**Background**
A components maker sells drives and motion parts to builders of machine tools and packaging machines. Its customers need an AC servo motor for horizontal feed axes and indexing tables. It must bolt to the common 130 mm servo flange and plug into existing drives and cables. The maker has casting, press, machining, winding, moulding and electronics lines, with the usual suppliers of bearings, magnets, wire, extrusions, seals and connectors.

**Goals**
- 2 kW: 9.55 N m continuous at 2,000 rpm, 28.7 N m peak, 3,000 rpm top speed.
- Rotor inertia no more than 17 kg cm², for fast indexing.
- Absolute position within one turn, to 17 bits, over a serial link.
- 20,000 h bearing life with 490 N radial at the middle of the shaft end and 98 N axial.
- 20,000 motors a year.

**Constraints**
- Drive: three phases at 220 V, 11 A continuous, 35 A peak. It holds the fuses, overload model and stop circuit. No holding brake is needed.
- Flange: 130 mm square, pilot 110 h7 and 6 mm high, four 9 mm holes on a 145 mm circle, fixed from behind with M8 cap screws.
- Shaft: 22 h6, tip 55 mm from the flange, keyway 8 mm wide and 36 mm long.
- Plugs: MIL-DTL-5015 size 20, both square to the shaft on one side. Power is insert 20-18, with phases on F, I and B and earth on E. Feedback is insert 20-29, with data on A and B, 5 V on S and 0 V on R.
- No more than 210 mm behind the flange face, 125 mm above the axis without plugs, and 9.5 kg.
- Up to 40 °C, no fan, bolted to an iron plate, in oil mist and splashing coolant: IP65 with plugs fitted.

## Design

## What the ratings ask
- Power: 9.55 N m × 209 rad/s = 2.0 kW.
- Current: 9.55 N m from 11 A asks for at least 0.87 N m/A.
- Bearings: 490 N acts 52 mm ahead of the front bearing's middle, and the bearings stand 111.5 mm apart. The rear one carries 490 × 52 / 111.5 = 229 N and the front one 719 N.

## Design decisions

**1. The rotor is 73 mm across and 70 mm long.** Torque goes with diameter² × length.
- A 60 mm rotor needs a stack of 70 × (73/60)² = 104 mm. The motor then grows from 187.5 to about 221 mm, past the 210 limit.
- An 80 mm rotor is shorter, but its inertia rises to about 17.5 kg cm², past 17.
- At 73 mm the core gives 9.4, the magnets 3.5 and the shaft and small pieces 2.0: 14.9 kg cm².

**2. Twelve slots and ten poles.** The winding factor is 0.933. Eight poles would give 0.866, and the rated torque would need 11.9 A. Cogging repeats every 360/60 = 6°, so the magnets stand in two rows offset by 3°, which cancels its main part. The twenty NdFeB magnets are 3.5 mm thick, glued on and held by glass tape.

**3. Each phase has 96 turns.** With an estimated 0.89 T in the gap, torque per amp is 1.5 × √2 × 96 × 0.933 × 0.991 × 0.89 × 0.0738 × 0.070 = 0.866 N m/A, where 0.991 is for the magnets' offset. At 3,000 rpm the motor generates 0.87 × 314 / √3 = 158 V between leads, below the drive's 220 V.

**4. Coils are wound outside the stator.** A needle winder needs a free lane in every slot, and here neighbouring coils lie about 1 mm apart. So the core is split. A ring of twelve straight teeth takes wound bobbins from outside, and a separate yoke closes over the tips. Twelve loose teeth would also allow this, but one sheet punched with all its teeth keeps the bore round. The price is the 0.55 mm bridges between teeth, which leak some flux even once they saturate. Wire of 1.2 × 1.4 mm carries 11 / 1.68 = 6.5 A/mm².

**5. The housing is an aluminium extrusion, shrunk onto the stator.**
- An iron frame would turn about 1.9 kg of aluminium into 5 kg and break the mass limit.
- A casting drawn along the axis with 1° of draft would lose 2 × 112.5 × tan 1° = 3.9 mm of groove width, more than the 3.6 mm grooves have.
- The bore is 117.82 mm and the yoke 118 to 118.11, so with the bore at its nominal size the fit is 0.18 to 0.29 mm tight. At 125 °C the two metals' expansion takes back about 0.14 mm. The stator has no key: whether the last 0.04 mm, less the bore's tolerance, holds 28.7 N m must be worked out.

**6. The body's corners are cut back for the M8 heads.** The M6 shield screws sit 11° off the diagonals, because on the diagonal the body ends at a radius of 65.4 mm and the screws stand at 68.5. A 13 mm cap head clears the body by 0.6 mm. A 16 mm plain washer does not fit.

**7. The front bearing locates the shaft and the rear one floats.** A sealed 6206 is held both ways by a shoulder or collar and a circlip on each ring. A 6204 slides against a 129 N wave spring, so the shaft can grow with heat. When the 98 N pulls outward it adds to the spring, so the 6206 carries 227 N along the shaft and an equivalent load of about 0.56 × 719 + 2 × 227 = 857 N. Rated about 19.5 kN, it gives (19.5/0.857)³ = 11,800 million turns, or 65,000 h at 3,000 rpm. The rear bearing is loaded less and lasts longer. The C45 shaft sees 490 × 23.5 = 11.5 N m at its 22 mm shoulder, which is 11 MPa in bending; the peak torque adds 14 MPa in shear. Tripled for the notches they make 80 MPa together, against a fatigue strength of about 250.

**8. The encoder has its own bearings.**
- A disc fixed straight to the motor's shaft would sit 144 mm behind the front bearing. Warmed by 70 K, steel and aluminium part by about 0.12 mm over that length, most of the 0.15 mm optical gap.
- So a hub in a 1:10 taper carries the disc in two 6800 bearings. A 0.4 mm spring tether stops the body turning and lets it follow the shaft.
- The disc has 1,024 lines, and 128 steps in each make 17 bits. Its nonius tracks make the angle absolute.
- Three faces, each held to 0.025 mm either way, let the gap run from 0.075 to 0.225 mm. The mask's thickness and the 6800s' play come on top and need limits too, or the disc may touch.

**9. Power leads run through a small box on top.** Three 1.5 mm² leads leave the connection board through a grommet, pass a window in the housing and coil under the receptacle. Its solder cups end 10.3 mm above the housing, so the receptacle is soldered and changed from outside. Earth goes to its own M4 screw in the housing. A second M4 earth screw stands outside, in front of the box, for a lead from the machine. The paint is masked off in a 10 mm circle under it, and the rating label beside it bears the earth sign. Its blind hole goes 8.1 mm into a wall of 10.3 mm, so no coolant passes. Five twisted feedback leads end in a plug on the encoder board, with slack to lift the cover.

**10. Every joint has a seal.** O-rings of 1.5 mm sit in 1.2 mm grooves on three spigots, squeezed by 20%. Gaskets lie under the box and both receptacles, and a 28 × 47 × 5 lip seal closes the shaft.

## Making 20,000 a year
- **Front shield:** A356 from a gravity die, because its ears are solid; then turned and milled.
- **Rear shield, encoder cover, power box:** A380, pressure die-cast with draft and cored walls. Machining is limited to seats, sealing faces, rims and holes.
- **Housing:** 6063 extrusion, sawn, with stator seat and both spigot bores cut in one chucking.
- **Shaft:** C45, turned, milled, and ground between centres.
- **Cores:** 0.5 mm electrical steel, stamped. Half-sheared dimples lock the sheets in the die, and a pierced end sheet parts one pack from the next.
- **Bobbins:** moulded in PBT-GF30, with a slide for the tooth's bore.
- **Encoder body and hub:** turned from bar, and the body also milled. **Tether:** stamped and bent from spring strip.
- **Boards:** four layers each; the connection board is in heavy copper.
- **Bought:** bearings, magnets, seals, circlips, springs, screws, receptacles, hot-surface signs, disc, mask and lamp.

## Assembly and service
1. Wind the bobbins, push them onto the tooth ring and press on the warmed yoke. Solder the connection board and varnish.
2. Heat the housing to 180 °C and drop the stator in from the rear, down to its shoulder.
3. Draw up the leads, fit the earth lug and box, solder the receptacle and screw it down.
4. Press the core packs onto the shaft, glue the magnets, wind the band and balance.
5. Press on the rear bearing. Lock the front bearing in its shield, press that pair onto the shaft and fit the shaft's circlip through the seal's seat.
6. Guide the rotor in on a fixture, against the magnets' pull. Fit the spring and rear shield.
7. Seat the finished encoder and screw down its tether.
8. Plug in the feedback leads, close the cover, store the commutation offset, press in the shaft seal, fit the outer earth screw, stick on the labels and hot-surface signs, and test.

The encoder comes out from the rear without opening the motor: an M6 screw and a rod push its hub off the taper.

## Check against the brief
- **9.55 N m at 11 A:** missed by calculation. 0.866 × 11 = 9.53 N m, before the drag of seal, bearings and iron. The stack must grow, for which the inertia leaves about 10 mm, and then be tested.
- **Heat at 40 °C:** estimated at 92 °C for housing and encoder and 117 °C for the winding. To be tested. The encoder's electronics are ordered for 105 °C, and the winding has no sensor, so it relies on the drive's overload model. A housing at 92 °C burns the hand that touches it, and without a fan it stays that hot: 30 mm hot-surface signs stand on both sides of the housing and on the rear of the encoder cover, and the manual asks the machine builder for a guard that lets the cooling air through, wherever people can reach the motor.
- **28.7 N m at 35 A:** by calculation it takes 33 A cold and about 35 A warm, with no margin. The longer stack lowers this too. To be tested.
- **3,000 rpm:** met without load by calculation, 158 V warm and about 170 V with cold magnets, against 220 V. Both rise with the stack. The winding's own voltage drop uses part of the rest, so the torque at top speed is to be tested.
- **Inertia:** met, 14.9 kg cm² against 17.
- **17 bits, absolute:** to be tested at both ends of the optical gap. The serial protocol isn't settled: the buyer must name the one its drives read.
- **Bearing life:** fatigue life is met by calculation, 65,000 h with both loads and the spring. The grease will set the real limit: its life at 92 °C must be worked out against the 20,000 h, then tested.
- **Size:** met, 187.6 mm behind the flange with the label (limit 210) and 112.8 mm above the axis (limit 125).
- **Mass:** met. The pieces add up to about 8.4 kg against 9.5, over my own aim of 7.8.
- **Flange, shaft and plugs:** met, with the pilot at 109.965 to 110 mm and the shaft at 21.987 to 22 mm. M8 screws go in without 16 mm washers. Contact E is a short, thin pin, so the power plug must not be made or broken live. Someone will do it all the same and could then touch an unearthed motor, so the housing has a second earth screw on its outside. The manual asks for a 4 mm² copper lead from it to the machine's earth, which stays on when the plug comes off.
- **IP65:** to be tested, with plugs fitted.
- **20,000 a year:** not shown. The processes suit it, but cycle times must be worked out, first for winding 240,000 coils.

design.py (build123d, millimetres) builds the pieces and their assembly, and ends with product, the parts list, where each made piece names the folder of its shop programs. Its other words: bodies: what moves as one, the first standing still; joins: how the copies of a body hold; joints: a tree, each at 0 in the pose drawn; after: joints that move first; flexible: thin and springy; order: each copy with the way it comes from, and how far; show: about six seconds of the product at work; stands: false if it is held, hung or bolted down; mounted: what a wall, door or bench holds; along: threaded on before the wire is fixed; in_place: wound, tied or threaded where it sits; carries: the load of its use; yearly: how many are made in a year; spec: the ratings, loads, sizes and flows of such a product; drives: what moves each axis; tools: tool points with their payload; harnesses: wires and cables with their ends, holds and runs, cut to length; tolerances: datums, sizes and fits that matter, by piece. Part 1 of 2:

FILE: design.py
"""AC servo motor: 130 mm flange, 2 kW, 220 V, 2,000 rpm, 12 slots, 10 poles, serial optical encoder, no brake.

Pieces on the motor's axis are built along Z, rearward, with Y up. Profiles are lists of (radius, z).
"""
from math import cos, dist, radians, sin, sqrt, tan

from build123d import *


# ---- Stations along the axis, from the flange face
TIP_X, SHOULDER_X, HOUSING_X, REAR_X, COVER_X, END_X = -55, -8, 18.5, 131, 141, 187.5
POWER_X, FEEDBACK_X, RATING_X = 75, 167.5, 37
SEAL_X, FRONT_BEARING_X, STACK_X, REAR_BEARING_X, SHAFT_END_X = 2.5, 12.5, 39, 125, 143

# ---- Flange and shaft end: the common 130 mm servo flange, pilot 110 h7, shaft 22 h6, DIN 6885 keyway for a key of 8 x 7
FLANGE, FLANGE_T, FLANGE_R = 130, 11.5, 13
MOUNT_PCD, MOUNT_D = 145, 9
PILOT_D, PILOT_H, RELIEF_W, RELIEF_DEPTH = 109.98, 6, 2.5, 0.3
OUTPUT_D, SHOULDER_R, KEYWAY_W, KEYWAY_L, KEYWAY_DEPTH = 21.99, 1, 8, 36, 4
CENTRE_D, CENTRE_MOUTH, CENTRE_DEPTH = 2.5, 4, 5
AXIS_H = FLANGE / 2

# ---- Body
FLAT_W, RECESS_BEVEL, EDGE_R = 86, 6.5, 3
EDGE_BREAK = 0.3  # chamfer on the cut edges that a hand meets
GROOVES, GROOVE_W, GROOVE_DEPTH = (23, 28.5, 34), 3.6, 4
BOLT_R, BOLT_ANGLES = 68.5, (34, 124, 214, 304)
BOLT_SEAT_D, FRONT_SEAT_DEPTH, REAR_SEAT_DEPTH, REAR_SEAT_W = 11, 6.5, 2, 15
HOUSING_L, REAR_T, COVER_L = REAR_X - HOUSING_X, COVER_X - REAR_X, END_X - COVER_X
FRONT_BORE, STATOR_D, REAR_BORE, SPIGOT_L, SPIGOT_PLAY = 116, 118, 119, 4, 0.04
CORD, GLAND_W, GLAND_DEPTH, GLAND_LAND = 1.5, 2, 1.2, 0.9  # O-rings squeezed 20%
DOWEL_D, DOWEL_L, DOWEL_DEPTH, DOWEL_ANGLE, DOWEL_PLAY = 4, 10, 6, 236, 0.2
LEAD_IN, STOCK, DRAFT, CORE_DRAFT, BLEND, RIM_WALL = 0.5, 0.5, 1, 3, 0.8, 2.1  # chamfers, and the castings' stock, draft, radii and rim
POUR_STOCK = 1.1  # the front shield's solid ears are poured in a gravity die, which takes more stock
CLEAR = {2: 2.2, 3: 3.4, 4: 4.5, 6: 6.6}
SHIELD_THREAD, SMALL_THREAD, FOOT_THREAD = 15, 7, 6  # depths
SHELL_THREAD, SHORT_RUN_OUT = 5.8, 1.6  # these holes stay blind, so no water passes the gaskets; run-out in pitches

# ---- Bearings and seal as (bore, outside, width)
FRONT_BEARING, REAR_BEARING, ENCODER_BEARING, SEAL = (30, 62, 16), (20, 47, 14), (10, 19, 5), (28, 47, 5)
COLLAR_X, FRONT_HUB_X, FRONT_HUB_D = FRONT_BEARING_X + FRONT_BEARING[2], 34, 70
# Circlips of DIN 471 and DIN 472 as (groove diameter, groove width, thickness)
SHAFT_CLIP, BORE_CLIP, HUB_CLIP, CLIP_LAND = (28.6, 1.6, 1.5), (65, 2.15, 2), (9.6, 1.1, 1), 2.1
JOURNAL_X = FRONT_BEARING_X - SHAFT_CLIP[1] - CLIP_LAND  # the seal's land ends here, 1.3 behind the seal
# Wave springs as (fitted height, thickness, inner and outer diameter, waves)
REAR_SPRING, ENCODER_SPRING, SPRING_SQUEEZE = (2, 0.46, (38.8, 46.4), 4), (1.5, 0.2, (15.4, 18.6), 3), 0.2
JOURNAL_FIT, CORE_FIT, TOOTH_FIT, BOND_PLAY = 0.01, 0.04, 0.02, 0.025  # interferences, and the play for retaining compound
SHRINK_FIT = 0.18  # the housing goes on at 180 C and grips the stator up to 125 C at least
YOKE_BAND, CORE_BAND = (0, 0.11), (-0.06, 0.01)  # limits of the stamped rim and bore; the dies wear toward the tighter fit

# ---- Stator: wound bobbins are pushed from outside onto a ring of teeth, and a yoke closes it; u runs outward along a tooth and v across it
SLOTS, SHEET_T, SHEETS, STATOR_BORE = 12, 0.5, 140, 74.6
STACK_L, TOOTH_PITCH = SHEETS * SHEET_T, 360 / SLOTS
TOOTH_ANGLES = [TOOTH_PITCH * (k + 0.5) for k in range(SLOTS)]
TOOTH_W, SHOE_U, YOKE_U, TOOTH_TIP_U, BRIDGE_W, BRIDGE_T, YOKE_R = 9, 39.1, 52.5, 53.5, 4, 0.55, 6
CLOCK_W, CLOCK_DEPTH = 3, 1  # a groove behind a tooth clocks the stator on the shrinking fixture
DIMPLE_D, DIMPLE_H, DIMPLE_FIT = 2, 0.25, 0.01  # half-sheared dimples lock each sheet to the next in the die
TOOTH_DIMPLE_R, YOKE_DIMPLE_R, CORE_DIMPLE_R = 48, 56.2, 24
MOULD_PLAY, MOULD_DRAFT, STACK_PLAY = 0.15, 0.5, 0.5
BOBBIN_L, BOBBIN_X, BOBBIN_PLAY, BOBBIN_WALL, CHEEK_T = STACK_L + 2 * STACK_PLAY, STACK_X + STACK_L + STACK_PLAY, 0.1, 0.9, 1.05
# Cheeks as (u of the face that the wire meets, width, height past the tooth); round them the way from wire to iron is 3 or more
INNER_CHEEK, OUTER_CHEEK, CHEEK_SILL = (40.2, 19.6, 9.5), (51.4, 27, 11.5), 2.7
BOBBIN_R = BOBBIN_WALL / 2  # rounds the cheeks' roots, between which the first layer lies
WIRE_W, WIRE_T, ENAMEL, TURNS = 1.2, 1.4, 0.1, (7, 7, 5, 5)  # rectangular enamelled wire, turns in each layer
TAIL_R, TAIL_U, TAIL_H = 2, 55.2, (3.8, 8)  # the wire's way to its pins
SADDLE_R, WINDING_U = TOOTH_W / 2 + BOBBIN_PLAY + BOBBIN_WALL, OUTER_CHEEK[0] - BOBBIN_R - WIRE_W / 2
PIN_D, PIN_V, PIN_FOOT, PIN_L = 1.4, 2.6, 2.5, 13
POST_W, POST_T, POST_H, STANDOFF_T, STANDOFF_H = 10.8, 4.4, 6.5, 1.5, 13
PIN_SEATS = [(TAIL_U - (WIRE_W + PIN_D) / 2, v) for v in (PIN_V, -PIN_V)]
BOARD_T, STAR_OD, STAR_ID, STAR_HOLE = 1.6, 114, 64, 1.65
BUSH_R, BUSH_BORE, BUSH_WAIST, BUSH_D, BUSH_LIP, NOTCH_W = 52.5, 4.2, 6.4, 8.4, 1, 5  # the grommet that grips the leads at the board
LEAD_R, LEAD_PITCH, LEAD_HOLE = 37.5, 7, 1.9
LEAD_PADS = {phase: (k * LEAD_PITCH, LEAD_R) for k, phase in enumerate("UVW", -1)}

# ---- Rotor, of 14.9 kg cm2
POLES, CORE_D, CORE_BORE, ROTOR_D, BAND_T, SKEW = 10, 66, 32, 73, 0.25, 3
MAGNET_W, MAGNET_EDGE, TAB_W, TAB_DEPTH, RING_T, COLLAR_D = 18.4, 2, 5, 2, 3.04, 37
MAGNET_ANGLES = [k * 360 / POLES + row * SKEW / 2 for row in (1, -1) for k in range(POLES)]

# ---- Power box; x runs rearward from the receptacle's axis
BOX_W, BOX_H, BOX_R, BOX_WALL = 40, 24.2, 4.5, 2.5
DUCT_W, DUCT_L = 26, 50
DUCT_TOP = [(0, 12), (34.5, 12), (38.5, 8.5), (45.5, 8.5), (DUCT_L, 4.5)]
DUCT_ROOF = [(0, 10), (33.5, 10), (37.5, 6.5), (44.5, 6.5), (DUCT_L, 1.6)]
FOOT_W, FOOT_T, FOOT_X, FOOT_Y = 48, 3, (23.5, 37.5), 20
WINDOW_X, WINDOW_L, WINDOW_W, WINDOW_R, GROMMET_L = 114.5, 15, 19, 3.5, 5.5
EARTH, LUG_T = (5, -2), 0.8  # under the receptacle's opening, where a driver reaches it
OUTER_EARTH = (-45, 21)  # in front of the box, for the machine's own earth lead; the paint is masked off under it
GASKET_T, GASKET_GAP, GASKET_LIP = 1, 0.8, 0.7

# ---- Receptacles: MIL-DTL-5015, shell size 20, thread 1 1/4-18 UNEF
SHELL_FLANGE, SHELL_FLANGE_T, SHELL_HOLES, SHELL_H, SHELL_D, SHELL_PITCH = 38, 3, 29.4, 22, 31.75, 25.4 / 18
SHELL_BORE, INSERT_D, INSERT_Z, LEDGE_H = 27.6, 24, 6, 0.8
SHELL_BACK_D, SHELL_BACK, CUP_Z, PANEL_HOLE = 28.6, 11.5, -15.5, 29.2  # the MS3102's rear barrel, its solder cups and the opening that takes it

# ---- Encoder cover
COVER_FLANGE_D, COVER_FLANGE_T, COVER_STEP_D, COVER_STEP_T = 94, 3.5, 80, 6
LAND_D, LAND_H, COVER_BLEND = 95, 0.5, 1.5
COVER_D, COVER_WALL, RIBS, RIB_D = 70.5, 2.5, 26, 3.6
COVER_BOLT_R, COVER_BOLT_ANGLES, COVER_SEAT_D = 42.5, (23, 157, 225, 315), 7
PAD_W, PAD_H = 40.5, 50
COVER_BORE, COVER_SEAT_L = 65, 4.5

# ---- Encoder; z runs from the front face of its body
TETHER_T, TETHER_RISE, TETHER_R, TETHER_STEP, TETHER_BOLT_R, TETHER_W = 0.4, 4.3, 1.6, 20, 27.5, 14
TETHER_OD, TETHER_ID, TETHER_END, TETHER_HOLE = 37, 20, 31, 5
FLEX_FROM, FLEX_TO, FLEX_ROOM = 16.5, 24.5, 1  # between these radii the wings are free to follow the shaft
TETHER_PAD_W = 6  # the body stands on the tether's ring by two pads, so the ring flexes both ways
TETHER_X = COVER_X + SPIGOT_L
ENCODER_X = TETHER_X + TETHER_RISE + TETHER_T
ENCODER_D, ENCODER_L, CHAMBER_D, CHAMBER_Z, BODY_BOLT_R = 46, 17.8, 36, 13.8, 14
BEARING_STOP_Z, STOP_D, WELL_D, WELL_Z = 12, 17, 20, 13
BOARD_BOLT_R, BOARD_BOLT_ANGLES, BOARD_BORE, BODY_THREAD = 20.3, (30, 150, 270), 11, 6
BOARD_PIN_D, BOARD_PIN_L, BOARD_PIN_DEPTH, BOARD_PIN_HOLE = 2, 6, 4, 2.1  # two dowels put the receiver over the mask
RIDGE_D, RIDGE_ARC = 2.1, 40  # the dowels are DIN 1474 grooved pins, whose three ridges grip the body
TRACK_R, LAMP_ANGLE, LAMP_Z, LAMP_SEAT_D, LAMP_HOLE, BEAM_D = 14, 225, 1, 5.6, 4.8, 4
LAMP_D, LAMP_RIM_D, LAMP_RIM_T, LAMP_CAN_H, LAMP_H, LAMP_WIRE, LAMP_LEADS, LAMP_PITCH = 4.7, 5.4, 0.4, 4.8, 6.2, 0.45, 2.5, 2.54  # TO-46 with lens
DISC_D, DISC_BORE, DISC_Z, GLASS_T, HUB_END_Z, HUB_FLANGE_D = 34, 10, 14.5, 1.1, 16.6, 18
DISC_PLAY, MASK_W, MASK_PLAY, MASK_RELIEF_D = 0.1, 5, 0.02, 1.5  # the disc has room to be centred
OPTICAL_GAP = 0.15  # light within 2 degrees blurs by 0.01 across it, an eighth of the lines' pitch
GAP_BAND = 0.025  # each way, on the faces that set this gap
MASK_Z = DISC_Z - OPTICAL_GAP - GLASS_T
BEARING_ZS = (BEARING_STOP_Z - 2 * ENCODER_BEARING[2] - ENCODER_SPRING[0], BEARING_STOP_Z - ENCODER_BEARING[2])
FEEDBACK_PLUG, LAMP_PLUG = (0, 14.5), (-16.5, -6.2)
HUB_BORE, JACK_THREAD = 5, 8  # an M6 screw and a rod push the hub out of its taper
TAPER_D, TAPER_L, TAPER, TAPER_THREAD = 9, 10, 0.1, 20  # 1:10 taper


def polar(r, angle):
    return r * cos(radians(angle)), r * sin(radians(angle))


def ring_of(r, angles):
    return [polar(r, a) for a in angles]


def square_of(pitch, x=0):
    return [(x + i * pitch / 2, j * pitch / 2) for i, j in ((-1, -1), (1, -1), (1, 1), (-1, 1))]


def spigot(bore, root, way):
    """Profile of a spigot with its O-ring groove, from the tip to the root."""
    r, floor = (bore - SPIGOT_PLAY) / 2, bore / 2 - GLAND_DEPTH
    points = [(r - 0.4, SPIGOT_L), (r, SPIGOT_L - 0.4), (r, GLAND_LAND + GLAND_W), (floor, GLAND_LAND + GLAND_W), (floor, GLAND_LAND), (r, GLAND_LAND), (r, 0)]
    return [(x, root + way * z) for x, z in points]


def seat(d, mouth, floor):
    """Profile of a bore with its lead-in, from the mouth to the floor."""
    return [(d / 2 + LEAD_IN, mouth), (d / 2, mouth + (LEAD_IN if floor > mouth else -LEAD_IN)), (d / 2, floor)]


MOUNTS, BOLTS, DOWEL = ring_of(MOUNT_PCD / 2, range(45, 360, 90)), ring_of(BOLT_R, BOLT_ANGLES), polar(BOLT_R, DOWEL_ANGLE)
COVER_BOLTS, BOARD_PINS = ring_of(COVER_BOLT_R, COVER_BOLT_ANGLES), ring_of(BOARD_BOLT_R, (0, 180))
TOOTH_DIMPLES, YOKE_DIMPLES = ring_of(TOOTH_DIMPLE_R, TOOTH_ANGLES), ring_of(YOKE_DIMPLE_R, TOOTH_ANGLES[1::2])
CORE_DIMPLES = ring_of(CORE_DIMPLE_R, MAGNET_ANGLES[:POLES:2])
TETHER_BOLTS, BODY_BOLTS = ring_of(TETHER_BOLT_R, (0, 180)), ring_of(BODY_BOLT_R, (90, 270))
BOARD_BOLTS, LAMP = ring_of(BOARD_BOLT_R, BOARD_BOLT_ANGLES), polar(TRACK_R, LAMP_ANGLE)
LAMP_WIRES = ring_of(LAMP_PITCH / 2, (0, 180))
SHELL_BOLTS, FOOT_BOLTS = square_of(SHELL_HOLES), [(x, y) for x in FOOT_X for y in (-FOOT_Y, FOOT_Y)]
POWER_PINS = {**{c: polar(8, 135 - 45 * k) for k, c in enumerate("ABCDEFGH")}, "I": (0, 0)}  # insert 20-18, its contacts evenly spaced
FEEDBACK_PINS = {**{c: polar(9.3, 150 - 30 * k) for k, c in enumerate("ABCDEFGHJKLM")},
                 **{c: polar(4.2, 180 - 72 * k) for k, c in enumerate("NPRST")}}  # insert 20-29, its contacts evenly spaced
PHASE_PINS, SIGNAL_PINS = {"U": "F", "V": "I", "W": "B"}, {"+5V": "S", "GND": "R", "TP": "A", "TN": "B", "SCREEN": "L"}
POWER_SEAT, FEEDBACK_SEAT = Vector(POWER_X, 0, FLANGE + BOX_H + 2 * GASKET_GAP), Vector(FEEDBACK_X, 0, AXIS_H + PAD_H + GASKET_GAP)

# ---- Turned profiles
PILOT_RINGS = [(28.5, 49.8, 1.5), (33.5, 43.3, 3)]  # recesses in the pilot's face, as (inner and outer radius, depth)
PILOT_LIPS = [(r, sunk - PILOT_H) for ring, sunk in zip(PILOT_RINGS, (0, PILOT_RINGS[0][2])) for r in ring[:2]]
PILOT = [(PILOT_D / 2 - LEAD_IN, -PILOT_H), (PILOT_D / 2, LEAD_IN - PILOT_H), (PILOT_D / 2, 0)]
LIP_D, SHAFT_HOLE, SPRING_FLOOR = 42, 24, REAR_BEARING_X + REAR_BEARING[2] + REAR_SPRING[0] - REAR_X
REAR_HUB_Z = REAR_BEARING_X - REAR_X
SEAL_SEAT = [*seat(SEAL[1], -PILOT_H, SEAL_X + SEAL[2]), (LIP_D / 2, SEAL_X + SEAL[2])]
FRONT_SEAT = [*seat(FRONT_BEARING[1], FRONT_HUB_X, FRONT_BEARING_X), (28, FRONT_BEARING_X), (28, FRONT_BEARING_X - STOCK), (LIP_D / 2, FRONT_BEARING_X - STOCK)]
REAR_SEAT = [*seat(REAR_BEARING[1], REAR_HUB_Z, SPRING_FLOOR), (SHAFT_HOLE / 2, SPRING_FLOOR), (SHAFT_HOLE / 2, REAR_T + SPIGOT_L)]
HOUSING_BORE = [*seat(REAR_BORE, HOUSING_L, STACK_X + STACK_L + 3 - HOUSING_X), ((STATOR_D - SHRINK_FIT) / 2, STACK_X + STACK_L - HOUSING_X),
                ((STATOR_D - SHRINK_FIT) / 2, STACK_X - HOUSING_X), *seat(FRONT_BORE, 0, STACK_X - HOUSING_X)[::-1]]
COVER_RIM = [(COVER_FLANGE_D / 2 - inset, z) for inset, z in ((EDGE_BREAK, 0), (0, EDGE_BREAK), (0, COVER_FLANGE_T - EDGE_BREAK),
                                                              (EDGE_BREAK, COVER_FLANGE_T), (EDGE_BREAK, COVER_FLANGE_T + EDGE_BREAK))]  # runs out under the pad


def steps(*rows):
    """Profile of a stepped shaft from rows of (diameter, from z, to z, chamfer at the start)."""
    return [p for d, a, b, c in rows for p in ((d / 2 - c, a), (d / 2, a + (c if b > a else -c)), (d / 2, b))]


CORE_SEAT_X = (STACK_X - RING_T, STACK_X + STACK_L + 5)
SHAFT_FRONT = steps((OUTPUT_D, TIP_X, SHOULDER_X, 0.5), (SEAL[0], SHOULDER_X, JOURNAL_X, 1),
                    (FRONT_BEARING[0] + JOURNAL_FIT, JOURNAL_X, COLLAR_X, 0.5), (COLLAR_D, COLLAR_X, CORE_SEAT_X[0], 0.5))
SHAFT_REAR = steps((REAR_BEARING[0] + JOURNAL_FIT, SHAFT_END_X, REAR_BEARING_X, 1), (26, REAR_BEARING_X, CORE_SEAT_X[1], 0.5),
                   (CORE_BORE + CORE_FIT, CORE_SEAT_X[1], CORE_SEAT_X[0], 1))
TAPER_Z = SHAFT_END_X - ENCODER_X
HUB_FRONT = [((TAPER_D - TAPER * TAPER_L) / 2, TAPER_Z - TAPER_L), ((TAPER_D + TAPER * 3) / 2, TAPER_Z + 3),
             ((ENCODER_BEARING[0] - BOND_PLAY) / 2, TAPER_Z + 4), ((ENCODER_BEARING[0] - BOND_PLAY) / 2, BEARING_STOP_Z),
             (6.2, BEARING_STOP_Z), (6.2, WELL_Z + 0.4), (HUB_FLANGE_D / 2, WELL_Z + 0.4), (HUB_FLANGE_D / 2, DISC_Z)]
HUB_REAR = steps((DISC_BORE - DISC_PLAY, HUB_END_Z, DISC_Z, 0.3))


def section(points, blend=0):
    """The half section of a turned shape; blend rounds its inside corners."""
    with BuildSketch(Plane.XZ, mode=Mode.PRIVATE) as sketch:
        with BuildLine():
            Polyline(*points, close=True)
        make_face()
        if blend:
            corners = [Vector(p) for p in points]
            hollow = [b for a, b, c in zip(corners, corners[1:], corners[2:])
                      if not sketch.face().is_inside(b + 0.1 * ((a - b).normalized() + (c - b).normalized()).normalized())]
            fillet([sketch.vertices().sort_by_distance(b)[0] for b in hollow], blend)
    return sketch.sketch


def circles(plane, points, d):
    with BuildSketch(plane, mode=Mode.PRIVATE) as sketch:
        with Locations(*points):
            Circle(d / 2)
    return sketch.sketch


def holes(plane, points, d, depth):
    """Cuts holes from a plane, along its normal; a negative depth goes against it."""
    extrude(circles(plane, points, d), amount=depth, mode=Mode.SUBTRACT)


PITCH = {2: 0.4, 3: 0.5, 4: 0.7, 5: 0.8, 6: 1}


def tapped(plane, points, d, depth, run_out=3):
    """Cuts blind threads, with the tap drill run_out pitches deeper."""
    holes(plane, points, d, depth)
    holes(plane, points, d - PITCH[d], depth + run_out * PITCH[d] * (1 if depth > 0 else -1))


def level(z):
    return Plane.XY.offset(z)


def groove(d, other_d, z, width):
    """Cuts a ring between two diameters, from z on."""
    revolve(section([(d / 2, z), (other_d / 2, z), (other_d / 2, z + width), (d / 2, z + width)]), Axis.Z, mode=Mode.SUBTRACT)


def face_on(piece, plane):
    """The largest face of a piece that lies in a plane."""
    return piece.faces().filter_by(plane).filter_by(lambda face: plane.contains(face.center(), 0.001)).sort_by(SortBy.AREA)[-1]


def body_outline(plane=Plane.XY):
    """The square with recessed corners that housing and shields share."""
    with BuildSketch(plane, mode=Mode.PRIVATE) as sketch:
        Rectangle(FLANGE, FLAT_W)
        Rectangle(FLAT_W, FLANGE)
        chamfer(sketch.vertices().sort_by_distance((0, 0, 0))[:4], RECESS_BEVEL)
        fillet(sketch.vertices(), EDGE_R)
    return sketch.sketch


# ---------------------------------------------------------------- Castings and housing
def front_shield_casting():
    face, joint, tip, hub = -POUR_STOCK, HOUSING_X + POUR_STOCK, HOUSING_X + SPIGOT_L + POUR_STOCK, FRONT_HUB_X + POUR_STOCK
    floor, lip = FRONT_BEARING_X + POUR_STOCK, SEAL_SEAT[-1][1] - POUR_STOCK
    with BuildPart() as casting:
        with BuildSketch(level(face)):
            RectangleRounded(FLANGE, FLANGE, FLANGE_R)
        extrude(amount=FLANGE_T - face, taper=DRAFT)
        extrude(body_outline(level(face)), amount=joint - face, taper=DRAFT)
        holes(level(face), [(0, 0)], 111, tip)
        # Pilot, spigot, dished web and bearing hub
        revolve(section([(22.4, face - PILOT_H), (56.1, face - PILOT_H), (56.4, 1), (59.3, 1), (59.1, tip), (55, tip), (54.2, 5), (49.5, 0.5), (37, 0.5), (35.7, 2),
                         (FRONT_HUB_D / 2, hub), (29.9, hub), (29.2, floor), (19.9, floor), (19.6, lip), (21.8, lip)], BLEND), Axis.Z)
        with BuildSketch(level(0)):  # ribs
            with PolarLocations(44.5, 6, 30):
                Rectangle(23, 4)
        extrude(amount=HOUSING_X - 2, taper=2)
        extrude(circles(level(face), BOLTS, BOLT_SEAT_D - 2.2), amount=FRONT_SEAT_DEPTH, taper=4, mode=Mode.SUBTRACT)
    return casting.part


def make_front_shield():
    casting = front_shield_casting()
    with BuildPart() as shield:
        add(casting)
        split(bisect_by=level(-PILOT_H), keep=Keep.TOP)
        with BuildSketch(Plane.XZ):
            for inner, outer, depth in PILOT_RINGS:
                with Locations(((inner + outer) / 2, -PILOT_H)):
                    RectangleRounded(outer - inner, 2 * depth, BLEND)
        revolve(axis=Axis.Z, mode=Mode.SUBTRACT)
        revolve(section([*PILOT, (FLANGE, 0), (FLANGE, -PILOT_H)]), Axis.Z, mode=Mode.SUBTRACT)
        groove(PILOT_D, PILOT_D + 2 * RELIEF_W, 0, RELIEF_DEPTH)
        revolve(section([(50, FRONT_HUB_X), (50, HOUSING_X + SPIGOT_L), *spigot(FRONT_BORE, HOUSING_X, 1), (FLANGE, HOUSING_X), (FLANGE, FRONT_HUB_X)]),
                Axis.Z, mode=Mode.SUBTRACT)
        revolve(section([(0, -PILOT_H), *SEAL_SEAT, *FRONT_SEAT[::-1], (0, FRONT_HUB_X)]), Axis.Z, mode=Mode.SUBTRACT)
        groove(FRONT_BEARING[1], BORE_CLIP[0], COLLAR_X, BORE_CLIP[1])
        split(bisect_by=level(FRONT_HUB_X), keep=Keep.BOTTOM)
        holes(Plane.XY, MOUNTS, MOUNT_D, FLANGE_T)
        holes(Plane.XY, BOLTS, CLEAR[6], HOUSING_X)
        holes(Plane.XY, BOLTS, BOLT_SEAT_D, FRONT_SEAT_DEPTH)
        holes(level(HOUSING_X), [DOWEL], DOWEL_D + DOWEL_PLAY, -DOWEL_L / 2)
        for z in (0, HOUSING_X):
            chamfer(face_on(shield, level(z)).outer_wire().edges(), EDGE_BREAK)
        mouths = [*PILOT_LIPS, (BOLT_SEAT_D / 2, 0), (MOUNT_D / 2, 0), (MOUNT_D / 2, FLANGE_T)]
        chamfer([e for e in shield.edges().filter_by(GeomType.CIRCLE) if any(dist((e.radius, e.arc_center.Z), mouth) < 0.01 for mouth in mouths)], EDGE_BREAK)
    return shield.part


def housing_outline():
    """The extruded section: six cooling grooves a side, four on top."""
    outline = body_outline()
    with BuildSketch(mode=Mode.PRIVATE) as sketch:
        add(outline)
        for side in range(0, 360, 90):
            places = GROOVES[1:] if side == 0 else GROOVES
            with Locations(Rot(Z=side)), Locations(*[(way * x, AXIS_H) for x in places for way in (-1, 1)]):
                RectangleRounded(GROOVE_W, 2 * GROOVE_DEPTH, 1, mode=Mode.SUBTRACT)
        lips = [x + way * GROOVE_W / 2 for x in GROOVES for way in (-1, 1)]
        fillet([v for v in sketch.vertices() if max(abs(v.X), abs(v.Y)) > AXIS_H - 0.01
                and any(abs(min(abs(v.X), abs(v.Y)) - x) < 0.01 for x in lips)], 0.4)
    return sketch.sketch


HOUSING_TOP = Plane((0, AXIS_H, POWER_X - HOUSING_X), x_dir=(0, 0, 1), z_dir=(0, 1, 0))
TOP_WALL = 10  # depth that passes the wall under the power box


def lead_window(plane, inset=0):
    with BuildSketch(plane, mode=Mode.PRIVATE) as window, Locations((WINDOW_X - POWER_X, 0)):
        RectangleRounded(WINDOW_L - 2 * inset, WINDOW_W - 2 * inset, WINDOW_R - inset)
    return window.sketch


def make_housing():
    with BuildPart() as housing:
        extrude(housing_outline(), amount=HOUSING_L)
        chamfer(housing.edges().filter_by(Plane.XY), EDGE_BREAK)
        revolve(section([(0, HOUSING_L), *HOUSING_BORE, (0, 0)]), Axis.Z, mode=Mode.SUBTRACT)
        for z, way in ((0, 1), (HOUSING_L, -1)):
            tapped(level(z), BOLTS, 6, way * SHIELD_THREAD)
            holes(level(z), [DOWEL], DOWEL_D, way * DOWEL_DEPTH)
            holes(level(z), [DOWEL], DOWEL_D - 0.2, way * (DOWEL_DEPTH + 1))
        extrude(lead_window(HOUSING_TOP), amount=-TOP_WALL, mode=Mode.SUBTRACT)
        tapped(HOUSING_TOP, SHELL_BOLTS, 3, -SHELL_THREAD, SHORT_RUN_OUT)
        holes(HOUSING_TOP, [EARTH], 4, -TOP_WALL)
        tapped(HOUSING_TOP, [OUTER_EARTH], 4, -SMALL_THREAD, SHORT_RUN_OUT)
        tapped(HOUSING_TOP, FOOT_BOLTS, 3, -FOOT_THREAD)
    return housing.part


def rim_pockets(z):
    """Pockets that core out the lobes of the rear shield's rim, clear of its screws and dowel."""
    with BuildSketch(level(z), mode=Mode.PRIVATE) as pockets:
        Rectangle(FLANGE - 2 * RIM_WALL, FLAT_W - 2 * RIM_WALL)
        Rectangle(FLAT_W - 2 * RIM_WALL, FLANGE - 2 * RIM_WALL)
        chamfer(pockets.vertices().sort_by_distance((0, 0, 0))[:4], RECESS_BEVEL + 1.5)
        Circle(REAR_BORE / 2 + 0.9, mode=Mode.SUBTRACT)
        for angles, rib in ((range(0, 360, 90), 3), (BOLT_ANGLES, 14.5), ([DOWEL_ANGLE], 8)):
            with Locations(*[Rot(Z=a) * Pos(AXIS_H) for a in angles]):
                Rectangle(30, rib, mode=Mode.SUBTRACT)
        fillet(pockets.vertices(), 1.1)
    return pockets.sketch


def rear_shield_casting():
    tip, hub, top = -SPIGOT_L - STOCK, REAR_HUB_Z - STOCK, REAR_T + SPIGOT_L + STOCK
    with BuildPart() as casting:
        extrude(body_outline(level(-STOCK)), amount=REAR_T + STOCK - LAND_H, taper=DRAFT)
        fillet(casting.edges().group_by(Axis.Z)[-1], 0.8)
        with BuildSketch(level(REAR_T)), PolarLocations(0, 4), Locations((BOLTS[0][0] + REAR_SEAT_W / 2, BOLTS[0][1] + REAR_SEAT_W / 2)):
            RectangleRounded(2 * REAR_SEAT_W, 2 * REAR_SEAT_W, REAR_SEAT_W / 2)  # sunk corners for the screw heads
        extrude(amount=-REAR_SEAT_DEPTH, taper=10, mode=Mode.SUBTRACT)
        holes(level(-STOCK), [(0, 0)], 114, 8.5)
        holes(Plane.XY, [(0, 0)], 60, top)
        # The raised land under the cover; spigot, web, bearing hub and the cover's spigot
        land, floor, relief = LAND_D / 2 - STOCK, SPRING_FLOOR - STOCK, REAR_T + SPIGOT_L - FLEX_ROOM
        revolve(section([(23.2, hub), (26.8, hub), (27.5, 7), (54.5, 7), (55.9, 5.5), (56.4, tip), (59.9, tip), (60.2, 1), (60.2, REAR_T - 1),
                         (land + 1.5, REAR_T - 1), (land, REAR_T + STOCK), (33.1, REAR_T + STOCK), (32.9, top), (FLEX_TO, top),
                         (FLEX_TO - 0.3, relief), (11.6, relief), (11.3, floor), (22.6, floor)], BLEND), Axis.Z)
        for pocket in rim_pockets(-STOCK).faces():
            extrude(-pocket, amount=-6.5, taper=4, mode=Mode.SUBTRACT)
        for points, d in ((BOLTS, CLEAR[6] - 0.5), ([DOWEL], DOWEL_D - 0.2)):  # cored leads for the drills
            extrude(circles(level(-STOCK), points, d), amount=DOWEL_L / 2, taper=4.5, mode=Mode.SUBTRACT)
        with BuildSketch(level(8.5)):  # ribs
            with PolarLocations(42, 6):
                Rectangle(32, 3.5)
        extrude(amount=-8, taper=CORE_DRAFT)
        extrude(circles(level(8.5), COVER_BOLTS, 8.5), amount=-9.5, taper=CORE_DRAFT)  # screw bosses
        extrude(circles(level(8.5), TETHER_BOLTS, 8), amount=-8.5, taper=CORE_DRAFT)
    return casting.part


def make_rear_shield():
    casting, top = rear_shield_casting(), REAR_T + SPIGOT_L
    with BuildPart() as shield:
        add(casting)
        revolve(section([(0, -10), (0, top + 1), (FLANGE, top + 1), (FLANGE, REAR_T), *spigot(COVER_BORE, REAR_T, 1)[::-1], *REAR_SEAT[::-1],
                         (50, REAR_HUB_Z), (50, -SPIGOT_L), *spigot(REAR_BORE, 0, -1), (FLANGE, 0), (FLANGE, -10)]), Axis.Z, mode=Mode.SUBTRACT)
        chamfer(face_on(shield, Plane.XY).outer_wire().edges(), EDGE_BREAK)
        holes(Plane.XY, BOLTS, CLEAR[6], REAR_T)
        holes(Plane.XY, [DOWEL], DOWEL_D + DOWEL_PLAY, DOWEL_L / 2)
        tapped(level(REAR_T), COVER_BOLTS, 3, -SMALL_THREAD)
        tapped(level(top), TETHER_BOLTS, 3, -SMALL_THREAD)
    return shield.part


COVER_PAD = Plane((0, PAD_H, FEEDBACK_X - COVER_X), x_dir=(0, 0, 1), z_dir=(0, 1, 0))


def socket_room(plane, width):
    """The room under a receptacle, with a boss in each corner for its screws."""
    with BuildSketch(plane, mode=Mode.PRIVATE) as room:
        Rectangle(width, width)
        chamfer(room.vertices(), width - 25)
        fillet(room.vertices(), 4)
    return room.sketch


def cover_room():
    """What the die's core leaves open in the encoder cover."""
    with BuildPart(mode=Mode.PRIVATE) as room:
        extrude(circles(level(-STOCK), [(0, 0)], COVER_BORE - 0.6), amount=COVER_L + STOCK - COVER_WALL, taper=1.4)
        fillet(room.edges().group_by(Axis.Z)[-1], 1.5)
    return room.part


def cover_neck():
    """What the die's slide leaves open under the feedback receptacle."""
    with BuildPart(mode=Mode.PRIVATE) as neck:
        extrude(socket_room(COVER_PAD.offset(2), 34), amount=-28, taper=2)
    return neck.part


def encoder_cover_casting():
    room, neck, rise = cover_room(), cover_neck(), COVER_L - COVER_FLANGE_T
    with BuildPart() as casting:
        flange, step = COVER_FLANGE_D / 2 + STOCK, COVER_STEP_D / 2
        revolve(section([(0, -STOCK), (flange - 0.2, -STOCK), (flange, COVER_FLANGE_T), (step, COVER_FLANGE_T), (step - 0.2, COVER_STEP_T - 0.6),
                         (step - 0.8, COVER_STEP_T), (0, COVER_STEP_T)], COVER_BLEND), Axis.Z)
        ribs = [p for p in ring_of(COVER_D / 2 - 0.1, [360 / RIBS * (k + 0.5) for k in range(RIBS)]) if p[1] < 0 or abs(p[0]) > PAD_W / 2 + RIB_D]
        with BuildSketch(level(COVER_FLANGE_T)) as ribbed:
            Circle(COVER_D / 2)
            with Locations(*ribs):
                Circle(RIB_D / 2)
            Rectangle(PAD_W, PAD_H + 1.1, align=(Align.CENTER, Align.MIN))  # receptacle pad
            fillet([v for v in ribbed.vertices() if abs(Vector(v).length - COVER_D / 2) < 0.001 and abs(v.Y) > 0.1], COVER_BLEND)
        extrude(amount=rise, taper=DRAFT)
        add([room, neck], mode=Mode.SUBTRACT)
        with BuildSketch(level(-STOCK)):  # cores out the pad's front wall
            SlotArc(Edge.make_circle(40.5, start_angle=72, end_angle=108), 9)
        extrude(amount=7.5, taper=4, mode=Mode.SUBTRACT)
    return casting.part


def make_encoder_cover():
    casting = encoder_cover_casting()
    with BuildPart() as cover:
        add(casting)
        split(bisect_by=Plane.XY, keep=Keep.TOP)
        split(bisect_by=COVER_PAD, keep=Keep.BOTTOM)
        revolve(section([(0, 0), *seat(COVER_BORE, 0, COVER_SEAT_L), (0, COVER_SEAT_L)]), Axis.Z, mode=Mode.SUBTRACT)
        revolve(section([*COVER_RIM, (FLANGE, COVER_RIM[-1][1]), (FLANGE, 0)]), Axis.Z, mode=Mode.SUBTRACT)
        chamfer(face_on(cover, COVER_PAD).outer_wire().edges(), EDGE_BREAK)
        holes(Plane.XY, COVER_BOLTS, CLEAR[3], COVER_STEP_T)
        holes(level(COVER_FLANGE_T), COVER_BOLTS, COVER_SEAT_D, COVER_STEP_T - COVER_FLANGE_T)
        tapped(COVER_PAD, SHELL_BOLTS, 3, -SMALL_THREAD)
    return cover.part


def box_outline(lip=0):
    """Where the power box stands on the housing."""
    with BuildSketch(mode=Mode.PRIVATE) as sketch:
        RectangleRounded(BOX_W + 2 * lip, BOX_W + 2 * lip, BOX_R + lip)
        with Locations((DUCT_L / 2, 0)):
            RectangleRounded(DUCT_L + 2 * lip, DUCT_W + 2 * lip, 2 + lip)
        with Locations((sum(FOOT_X) / 2 - 1.5, 0)):
            RectangleRounded(FOOT_X[1] - FOOT_X[0] + 12, FOOT_W + 2 * lip, 4 + lip)
    return sketch.sketch


def duct(wall, top, draft):
    """The stepped duct behind the power box, or with a wall the room in it."""
    with BuildPart(mode=Mode.PRIVATE) as solid:
        with BuildSketch(level(-STOCK)), Locations((DUCT_L / 2, 0)):
            RectangleRounded(DUCT_L - 2 * wall, DUCT_W - 2 * wall, 2)
        extrude(amount=top[0][1] + 1, taper=draft)
        extrude(section([(0, -STOCK), *top, (DUCT_L, -STOCK)]), amount=DUCT_W, both=True, mode=Mode.INTERSECT)
    return solid.part


def power_box_casting():
    outside, inside = duct(0, DUCT_TOP, 2), duct(BOX_WALL, DUCT_ROOF, CORE_DRAFT)
    with BuildPart() as casting:
        with BuildSketch(level(-STOCK)):
            RectangleRounded(BOX_W, BOX_W, BOX_R)
        extrude(amount=BOX_H + 2 * STOCK, taper=DRAFT)
        add(outside)
        with BuildSketch(level(-STOCK)), Locations((sum(FOOT_X) / 2 - 1.5, 0)):
            RectangleRounded(FOOT_X[1] - FOOT_X[0] + 12, FOOT_W, 4)
        extrude(amount=FOOT_T + STOCK, taper=CORE_DRAFT)
        extrude(socket_room(level(-STOCK), BOX_W - 2 * BOX_WALL), amount=BOX_H - BOX_WALL + STOCK, taper=2, mode=Mode.SUBTRACT)
        fillet(casting.edges().filter_by_position(Axis.Z, BOX_H - BOX_WALL - 0.01, BOX_H - BOX_WALL + 0.01), BLEND)
        add(inside, mode=Mode.SUBTRACT)
        extrude(circles(level(BOX_H - BOX_WALL), [(0, 0)], PANEL_HOLE + 0.5), amount=BOX_WALL + STOCK, taper=5, mode=Mode.SUBTRACT)
    return casting.part


def make_power_box():
    casting = power_box_casting()
    with BuildPart() as box:
        add(casting)
        split(bisect_by=Plane.XY, keep=Keep.TOP)
        split(bisect_by=level(BOX_H), keep=Keep.BOTTOM)
        holes(Plane.XY, SHELL_BOLTS, CLEAR[3], BOX_H)
        holes(Plane.XY, FOOT_BOLTS, CLEAR[3], FOOT_T)
    return box.part


# ---------------------------------------------------------------- Rotor
def make_shaft():
    with BuildPart() as shaft:
        cone = (CENTRE_MOUTH - CENTRE_D) / 2 / tan(radians(30))
        centre = [(0, TIP_X + CENTRE_DEPTH), (CENTRE_D / 2, TIP_X + CENTRE_DEPTH), (CENTRE_D / 2, TIP_X + cone), (CENTRE_MOUTH / 2, TIP_X)]
        socket = [(TAPER_D / 2 + 0.3, SHAFT_END_X), ((TAPER_D - TAPER * 0.5) / 2, SHAFT_END_X - 0.5),
                  ((TAPER_D - TAPER * (TAPER_L + 1)) / 2, SHAFT_END_X - TAPER_L - 1), (0, SHAFT_END_X - TAPER_L - 1)]
        revolve(section([*centre, *SHAFT_FRONT, *SHAFT_REAR[::-1], *socket]), Axis.Z)
        tapped(level(SHAFT_END_X), [(0, 0)], 4, -TAPER_THREAD)
        fillet(shaft.edges().filter_by(GeomType.CIRCLE).filter_by_position(Axis.Z, SHOULDER_X - 0.01, SHOULDER_X + 0.01).sort_by(SortBy.RADIUS)[0], SHOULDER_R)
        groove(SHAFT_CLIP[0], COLLAR_D, FRONT_BEARING_X, -SHAFT_CLIP[1])
        side = Plane(origin=(0, 0, 0), x_dir=(0, 0, 1), z_dir=(-1, 0, 0))
        with BuildSketch(side.offset(OUTPUT_D / 2 - KEYWAY_DEPTH)), Locations((TIP_X, 0)):
            SlotOverall(2 * KEYWAY_L, KEYWAY_W)
        extrude(amount=KEYWAY_DEPTH, mode=Mode.SUBTRACT)
        with BuildSketch(side.offset(CORE_BORE / 2 - TAB_DEPTH - 0.2)), Locations((CORE_SEAT_X[1], 0)):  # groove for the core's tabs
            SlotOverall(2 * (CORE_SEAT_X[1] - STACK_X) + TAB_W + 0.2, TAB_W)
        extrude(amount=TAB_DEPTH + 1, mode=Mode.SUBTRACT)
    return shaft.part


def lamination(plan, dimples, end):
    """A sheet whose dimples are pressed into the next one's. The end sheet of a pack has holes there, so the packs leave the die apart."""
    with BuildPart() as sheet:
        extrude(plan, amount=SHEET_T)
        holes(Plane.XY, dimples, DIMPLE_D, SHEET_T if end else DIMPLE_H)
        if not end:
            extrude(circles(level(SHEET_T), dimples, DIMPLE_D + DIMPLE_FIT), amount=DIMPLE_H)
    return sheet.part


def rotor_plan():
    """The tab lies half the skew off a pole, so the rear pack is simply turned over."""
    with BuildSketch() as plan:
        Circle(CORE_D / 2)
        with PolarLocations(CORE_D / 2, POLES, 180 / POLES + SKEW / 2):  # ribs that locate the magnets
            Rectangle(1.8, 1.8)
        Circle(CORE_BORE / 2, mode=Mode.SUBTRACT)
        with Locations((-CORE_BORE / 2 + TAB_DEPTH / 4, 0)):
            Rectangle(1.5 * TAB_DEPTH, TAB_W - 0.1)
    return plan.sketch


def make_rotor_lamination():
    return lamination(rotor_plan(), CORE_DIMPLES, end=False)


def make_rotor_end_sheet():
    return lamination(rotor_plan(), CORE_DIMPLES, end=True)


def make_magnet():
    half = MAGNET_W / 2
    foot = sqrt((CORE_D / 2) ** 2 - half ** 2)
    with BuildPart() as magnet:
        with BuildSketch():
            with BuildLine():
                ThreePointArc((foot, -half), (CORE_D / 2, 0), (foot, half))
                ThreePointArc((foot + MAGNET_EDGE, -half), (ROTOR_D / 2, 0), (foot + MAGNET_EDGE, half))
                for v in (-half, half):
                    Line((foot, v), (foot + MAGNET_EDGE, v))
            make_face()
        extrude(amount=STACK_L / 2, dir=(0, 0, 1))
    return magnet.part


def tube(bore, d, length):
    with BuildPart() as ring:
        with BuildSketch():
            Circle(d / 2)
            Circle(bore / 2, mode=Mode.SUBTRACT)
        extrude(amount=length)
    return ring.part


def make_retaining_band():
    return tube(ROTOR_D, ROTOR_D + 2 * BAND_T, STACK_L)


def make_balance_ring():
    with BuildPart() as ring:
        revolve(section([*seat(CORE_BORE, 0, RING_T), (CORE_D / 2 + 2, RING_T), (CORE_D / 2 + 2, 0)]), Axis.Z)
    return ring.part


# ---------------------------------------------------------------- Stator
def tooth_ring_plan():
    """Twelve straight teeth, tied at the bore by bridges so thin that they saturate."""
    tip, bridge = TOOTH_TIP_U + TOOTH_FIT, STATOR_BORE / 2 + BRIDGE_T
    tooth = [Pos(SHOE_U, -TOOTH_W / 2), Pos(tip, -TOOTH_W / 2), Pos(tip, TOOTH_W / 2), Pos(SHOE_U, TOOTH_W / 2),
             *[Rot(Z=TOOTH_PITCH / 2) * Pos(bridge, y) for y in (-BRIDGE_W / 2, BRIDGE_W / 2)]]
    with BuildSketch() as plan:
        Polygon(*[(Rot(Z=a) * corner).position for a in TOOTH_ANGLES for corner in tooth], align=None)
        chamfer([v for v in plan.vertices() if Vector(v).length > YOKE_U], SHEET_T / 2)
        Circle(STATOR_BORE / 2, mode=Mode.SUBTRACT)
    return plan.sketch


def make_stator_lamination():
    return lamination(tooth_ring_plan(), TOOTH_DIMPLES, end=False)


def make_stator_end_sheet():
    return lamination(tooth_ring_plan(), TOOTH_DIMPLES, end=True)


def yoke_plan():
    """A flat behind each bobbin, with a notch that keys the tooth's tip."""
    with BuildSketch(mode=Mode.PRIVATE) as inside:
        RegularPolygon(YOKE_U, SLOTS, major_radius=False)
        fillet(inside.vertices(), YOKE_R)
        with PolarLocations(YOKE_U, SLOTS, TOOTH_ANGLES[0]):
            Rectangle(2 * (TOOTH_TIP_U - YOKE_U), TOOTH_W - TOOTH_FIT)
    with BuildSketch() as plan:
        Circle(STATOR_D / 2)
        add(inside.sketch, mode=Mode.SUBTRACT)
        with Locations(Rot(Z=TOOTH_ANGLES[0]) * Pos(STATOR_D / 2)):
            RectangleRounded(2 * CLOCK_DEPTH, CLOCK_W, SHEET_T / 2, mode=Mode.SUBTRACT)
    return plan.sketch


def make_yoke_lamination():
    return lamination(yoke_plan(), YOKE_DIMPLES, end=False)


def make_yoke_end_sheet():
    return lamination(yoke_plan(), YOKE_DIMPLES, end=True)


def bobbin_cores(beyond=0):
    """What the mould's slide leaves open: the sleeve's round-ended bore, widest where the tooth enters, and the window in the outer cheek that places the tooth."""
    half, mouth = TOOTH_W / 2 + BOBBIN_PLAY, INNER_CHEEK[0] - CHEEK_T - beyond
    with BuildPart(mode=Mode.PRIVATE) as cores:
        with BuildSketch(Plane.YZ.offset(OUTER_CHEEK[0])), Locations((0, -BOBBIN_L / 2)):
            SlotCenterToCenter(BOBBIN_L, 2 * half, rotation=90)
        extrude(amount=mouth - OUTER_CHEEK[0], taper=-MOULD_DRAFT)
        with BuildSketch(Plane.YZ.offset(OUTER_CHEEK[0])), Locations((0, -BOBBIN_L / 2)):
            Rectangle(2 * half, BOBBIN_L)
        extrude(amount=CHEEK_T)
    return cores.part


def make_bobbin():
    """A seamless sleeve round the tooth that lies along X, from z = -BOBBIN_L to 0."""
    cores, (inner, inner_w, inner_h), (outer, outer_w, outer_h) = bobbin_cores(), INNER_CHEEK, OUTER_CHEEK
    with BuildPart() as bobbin:
        with BuildSketch(Plane.YZ.offset(inner - CHEEK_T / 2)) as sleeve, Locations((0, -BOBBIN_L / 2)):
            SlotCenterToCenter(BOBBIN_L, 2 * SADDLE_R, rotation=90)
        extrude(amount=outer - inner + CHEEK_T)
        split(bisect_by=Plane.XZ)
        for u, thickness, width, low, high in ((inner - CHEEK_T, CHEEK_T, inner_w, -BOBBIN_L - inner_h, inner_h),
                                               (outer, CHEEK_T, outer_w, -BOBBIN_L - outer_h, CHEEK_SILL),  # the wire's ends leave over its sill
                                               (outer, STANDOFF_T, POST_W, STACK_PLAY, STANDOFF_H),  # carries the board
                                               (outer, POST_T, POST_W, STACK_PLAY, POST_H)):  # holds the terminal pins
            with BuildSketch(Plane.XZ), Locations((u, low)):
                Rectangle(thickness, high - low, align=Align.MIN)
            extrude(amount=width / 2, taper=MOULD_DRAFT)
        rim = sleeve.sketch.wire()
        fillet([e for e in bobbin.edges() if e.bounding_box().size.X < BOBBIN_R and rim.distance_to((rim.center().X, (e @ 0.5).Y, (e @ 0.5).Z)) < 0.01], BOBBIN_R)  # the cheeks' roots
        mirror(about=Plane.XZ)
        add(cores, mode=Mode.SUBTRACT)
        holes(level(POST_H), PIN_SEATS, PIN_D + MOULD_PLAY, PIN_FOOT - POST_H)
    return bobbin.part


def coil_legs():
    """Where the wire passes through the slots, as (u, v), in the order of winding."""
    legs, u = [], WINDING_U
    for layer, turns in enumerate(TURNS):
        v = SADDLE_R + WIRE_T / 2 + layer * (WIRE_T + ENAMEL)
        for _ in range(turns):
            legs.append((u, v))
            u += (WIRE_W + ENAMEL) * (1 if layer % 2 else -1)
            legs.append((u, -v))
    return legs


def coil_tail(u, v):
    """Corners of a wire's end: out over the sill, up beside the post and across to its pin."""
    return [(u, v, 0), (u, v, TAIL_H[0]), (TAIL_U, v, TAIL_H[0]), (TAIL_U, v, TAIL_H[1]), (TAIL_U, (PIN_V - 1) * (1 if v > 0 else -1), TAIL_H[1])]


def end_turn(u, v, next_u, next_v):
    """Half a turn over a saddle. At the front the wire steps along the tooth, at the rear up a layer."""
    axis = Axis((0, (v + next_v) / 2, -BOBBIN_L if v > 0 else 0), (-1, 0, 0))
    with BuildSketch(level(axis.position.Z), mode=Mode.PRIVATE) as wire, Locations((u, v)):
        Rectangle(WIRE_W, WIRE_T)
    with BuildPart(mode=Mode.PRIVATE) as turn:
        if u == next_u:
            revolve(wire.sketch, axis, 180)
        else:
            step, start = abs(next_u - u), Plane((u, 0, -BOBBIN_L), x_dir=(0, 1, 0), z_dir=(next_u - u, 0, 0))
            sweep(wire.sketch, start * Edge.make_helix(2 * step, step, v, lefthand=next_u > u), is_frenet=True)
    return turn.part


def make_coil():
    """Wound on its bobbin in the open, on a spindle."""
    legs = coil_legs()
    turns = [end_turn(*a, *b) for a, b in zip(legs, legs[1:])]
    with BuildPart() as coil:
        with BuildSketch(), Locations(*legs):
            Rectangle(WIRE_W, WIRE_T)
        extrude(amount=-BOBBIN_L)
        for leg in (legs[0], legs[-1]):
            with BuildLine():
                FilletPolyline(*coil_tail(*leg), radius=TAIL_R)
            with BuildSketch(), Locations(leg):
                Rectangle(WIRE_W, WIRE_T)
            sweep()
        add(turns)
    return coil.part


def make_terminal_pin():
    with BuildPart() as pin:
        extrude(circles(Plane.XY, [(0, 0)], PIN_D), amount=PIN_L)
        chamfer(pin.edges().filter_by(GeomType.CIRCLE), 0.2)
    return pin.part


TERMINALS = [[(Rot(Z=a) * Pos(*p)).position for p in PIN_SEATS] for a in TOOTH_ANGLES]  # start and finish of each coil

def make_connection_board():
    with BuildPart() as board:
        with BuildSketch():
            Circle(STAR_OD / 2)
            Circle(STAR_ID / 2, mode=Mode.SUBTRACT)
            with Locations((0, BUSH_R)):  # keyhole for the leads' grommet
                Circle(BUSH_WAIST / 2, mode=Mode.SUBTRACT)
                Rectangle(NOTCH_W, BUSH_D, align=(Align.CENTER, Align.MIN), mode=Mode.SUBTRACT)
        extrude(amount=BOARD_T)
        holes(Plane.XY, [p for pair in TERMINALS for p in pair], STAR_HOLE, BOARD_T)
        holes(Plane.XY, LEAD_PADS.values(), LEAD_HOLE, BOARD_T)
    return board.part


# ---------------------------------------------------------------- Encoder
BODY_CHAMBER = [*seat(CHAMBER_D, ENCODER_L, CHAMBER_Z), (WELL_D / 2, CHAMBER_Z), (WELL_D / 2, WELL_Z), (STOP_D / 2, WELL_Z)]
BODY_SEAT = seat(ENCODER_BEARING[1] + BOND_PLAY, FLEX_ROOM, BEARING_STOP_Z)
BODY_BORE = [(BODY_SEAT[0][0], 0), *BODY_SEAT, (STOP_D / 2, BEARING_STOP_Z)]
BODY_BOSS = [(FLEX_FROM, 0), (FLEX_FROM, FLEX_ROOM), (ENCODER_D / 2, FLEX_ROOM)]
MASK_CORNERS = [tuple((Rot(Z=LAMP_ANGLE) * Pos(*p)).position)[:2] for p in square_of(MASK_W + MASK_PLAY, TRACK_R)]


def make_encoder_body():
    with BuildPart() as body:
        revolve(section([*BODY_BOSS, (ENCODER_D / 2, ENCODER_L), *BODY_CHAMBER, *BODY_BORE[::-1]]), Axis.Z)
        with BuildSketch():  # leaves two pads of the boss for the tether
            Rectangle(ENCODER_D, ENCODER_D)
            Rectangle(TETHER_PAD_W, ENCODER_D, mode=Mode.SUBTRACT)
        extrude(amount=FLEX_ROOM, mode=Mode.SUBTRACT)
        for d, depth in ((LAMP_SEAT_D, LAMP_Z + LAMP_RIM_T), (LAMP_HOLE, LAMP_Z + LAMP_H), (BEAM_D, CHAMBER_Z)):
            holes(Plane.XY, [LAMP], d, depth)
        with BuildSketch(level(MASK_Z)):  # pocket that places and squares the mask
            Polygon(*MASK_CORNERS, align=None)
        extrude(amount=CHAMBER_Z - MASK_Z, mode=Mode.SUBTRACT)
        holes(level(MASK_Z), MASK_CORNERS, MASK_RELIEF_D, CHAMBER_Z - MASK_Z)
        tapped(Plane.XY, BODY_BOLTS, 3, SMALL_THREAD)
        tapped(level(ENCODER_L), BOARD_BOLTS, 2, -BODY_THREAD)
        holes(level(ENCODER_L), BOARD_PINS, BOARD_PIN_D, -BOARD_PIN_DEPTH)
        holes(level(ENCODER_L), BOARD_PINS, BOARD_PIN_D - 0.2, -BOARD_PIN_DEPTH - 1)
    return body.part


def make_encoder_hub():
    with BuildPart() as hub:
        revolve(section([(HUB_BORE / 2, HUB_FRONT[0][1]), *HUB_FRONT, *HUB_REAR[::-1], (HUB_BORE / 2, HUB_END_Z)]), Axis.Z)
        holes(level(HUB_END_Z), [(0, 0)], 6, -JACK_THREAD)
        groove(HUB_CLIP[0], HUB_FLANGE_D, BEARING_ZS[0], -HUB_CLIP[1])
    return hub.part


def tether_plan(stretch=0):
    """The tether seen along the axis; stretch is what each wing gains when it lies flat."""
    with BuildSketch(mode=Mode.PRIVATE) as plan:
        Circle(TETHER_OD / 2)
        RectangleRounded(2 * (TETHER_END + stretch), TETHER_W, 3)
        fillet(plan.vertices().sort_by_distance((0, 0, 0))[:4], 1)
        Circle(TETHER_ID / 2, mode=Mode.SUBTRACT)
        with Locations(*BODY_BOLTS, *ring_of(TETHER_BOLT_R + stretch, (0, 180))):
            Circle(CLEAR[3] / 2, mode=Mode.SUBTRACT)
        with PolarLocations(TRACK_R, 4, LAMP_ANGLE):  # these soften the ring, and one passes the lamp's leads
            Circle(TETHER_HOLE / 2, mode=Mode.SUBTRACT)
    return plan.sketch


def make_tether():
    """A ring under the encoder's body, with two wings cranked down to the rear shield."""
    top, t = TETHER_RISE + TETHER_T, TETHER_T
    wing = [(TETHER_STEP + t, top), (TETHER_STEP + t, t), (TETHER_END, t), (TETHER_END, 0), (TETHER_STEP, 0), (TETHER_STEP, TETHER_RISE)]
    with BuildPart() as tether:
        with BuildSketch(Plane.XZ) as crank:
            Polygon(*[(-x, z) for x, z in wing], *wing[::-1], align=None)
            for heights, radius in (((0, top), TETHER_R + t), ((t, TETHER_RISE), TETHER_R)):
                fillet([v for v in crank.vertices() if abs(abs(v.X) - TETHER_STEP - t / 2) < t and min(abs(v.Y - z) for z in heights) < 0.01], radius)
        extrude(amount=TETHER_OD, both=True)
        extrude(tether_plan(), amount=top, mode=Mode.INTERSECT)
    return tether.part


def make_encoder_board():
    with BuildPart() as board:
        extrude(circles(Plane.XY, [(0, 0)], ENCODER_D), amount=BOARD_T)
        holes(Plane.XY, [(0, 0)], BOARD_BORE, BOARD_T)
        holes(Plane.XY, BOARD_BOLTS, CLEAR[2], BOARD_T)
        holes(Plane.XY, BOARD_PINS, BOARD_PIN_HOLE, BOARD_T)
    return board.part


def make_code_disc():
    return tube(DISC_BORE, DISC_D, GLASS_T)


def make_mask():
    with BuildPart() as mask:
        Box(MASK_W, MASK_W, GLASS_T, align=(Align.CENTER, Align.CENTER, Align.MIN))
    return mask.part


def make_lamp():
    """A point-source emitter in a can, at the focus of the glass lens in its end."""
    with BuildPart() as lamp:
        with BuildSketch(Plane.XZ):
            with BuildLine():
                Polyline((0, LAMP_H), (0, 0), (LAMP_RIM_D / 2, 0), (LAMP_RIM_D / 2, LAMP_RIM_T), (LAMP_D / 2, LAMP_RIM_T), (LAMP_D / 2, LAMP_CAN_H), (BEAM_D / 2, LAMP_CAN_H))
                TangentArc((0, LAMP_H), (BEAM_D / 2, LAMP_CAN_H), tangent=(1, 0))
            make_face()
        revolve(axis=Axis.Z)
        extrude(circles(Plane.XY, LAMP_WIRES, LAMP_WIRE), amount=-LAMP_LEADS)
    return lamp.part


def make_lamp_sleeve():
    """Shrunk over a lead of the lamp and its solder joint."""
    return tube(LAMP_WIRE, 1.4, LAMP_LEADS)


# ---------------------------------------------------------------- Gaskets and labels
def make_box_gasket():
    with BuildPart() as gasket:
        extrude(box_outline(GASKET_LIP), amount=GASKET_T)
        extrude(lead_window(Plane.XY), amount=-GROMMET_L, taper=DRAFT)  # a grommet that lines the lead window
        extrude(lead_window(level(GASKET_T), GASKET_T), amount=-GASKET_T - GROMMET_L, taper=DRAFT, mode=Mode.SUBTRACT)
        holes(Plane.XY, [(0, 0)], PANEL_HOLE, GASKET_T)
        holes(Plane.XY, SHELL_BOLTS + FOOT_BOLTS, 3.2, GASKET_T)
    return gasket.part


def make_receptacle_gasket():
    with BuildPart() as gasket:
        with BuildSketch():
            RectangleRounded(SHELL_FLANGE + GASKET_LIP, SHELL_FLANGE + GASKET_LIP, 4)
            Circle(PANEL_HOLE / 2, mode=Mode.SUBTRACT)
        extrude(amount=GASKET_T)
        holes(Plane.XY, SHELL_BOLTS, 3.2, GASKET_T)
    return gasket.part


LABEL, LABEL_T = (40, 30), 0.1


def make_label():
    with BuildPart() as label:
        with BuildSketch():
            RectangleRounded(*LABEL, 1.5)
        extrude(amount=LABEL_T)
    return label.part


SIGN_W, SIGN_Z = 30, 24  # side of the triangle, and its height above the axis on the encoder cover


def make_hot_sign():
    """ISO 7010 W017; its black print is left open, so that the black paint shows."""
    wave = [(0.7 * sin(radians(45 * k)), k - 2) for k in range(9)]
    with BuildPart() as sign:
        with BuildSketch() as triangle:
            Polygon(*ring_of(SIGN_W / sqrt(3), (90, 210, 330)), align=None)
            fillet(triangle.vertices(), 1)
            for x in (-3.5, 0, 3.5):
                Polygon(*[(x + 0.6 + sway, y) for sway, y in wave], *[(x - 0.6 + sway, y) for sway, y in wave[::-1]], align=None, mode=Mode.SUBTRACT)
            with Locations((0, -4.5)):
                Rectangle(13, 1.4, mode=Mode.SUBTRACT)
        extrude(amount=LABEL_T)
    return sign.part
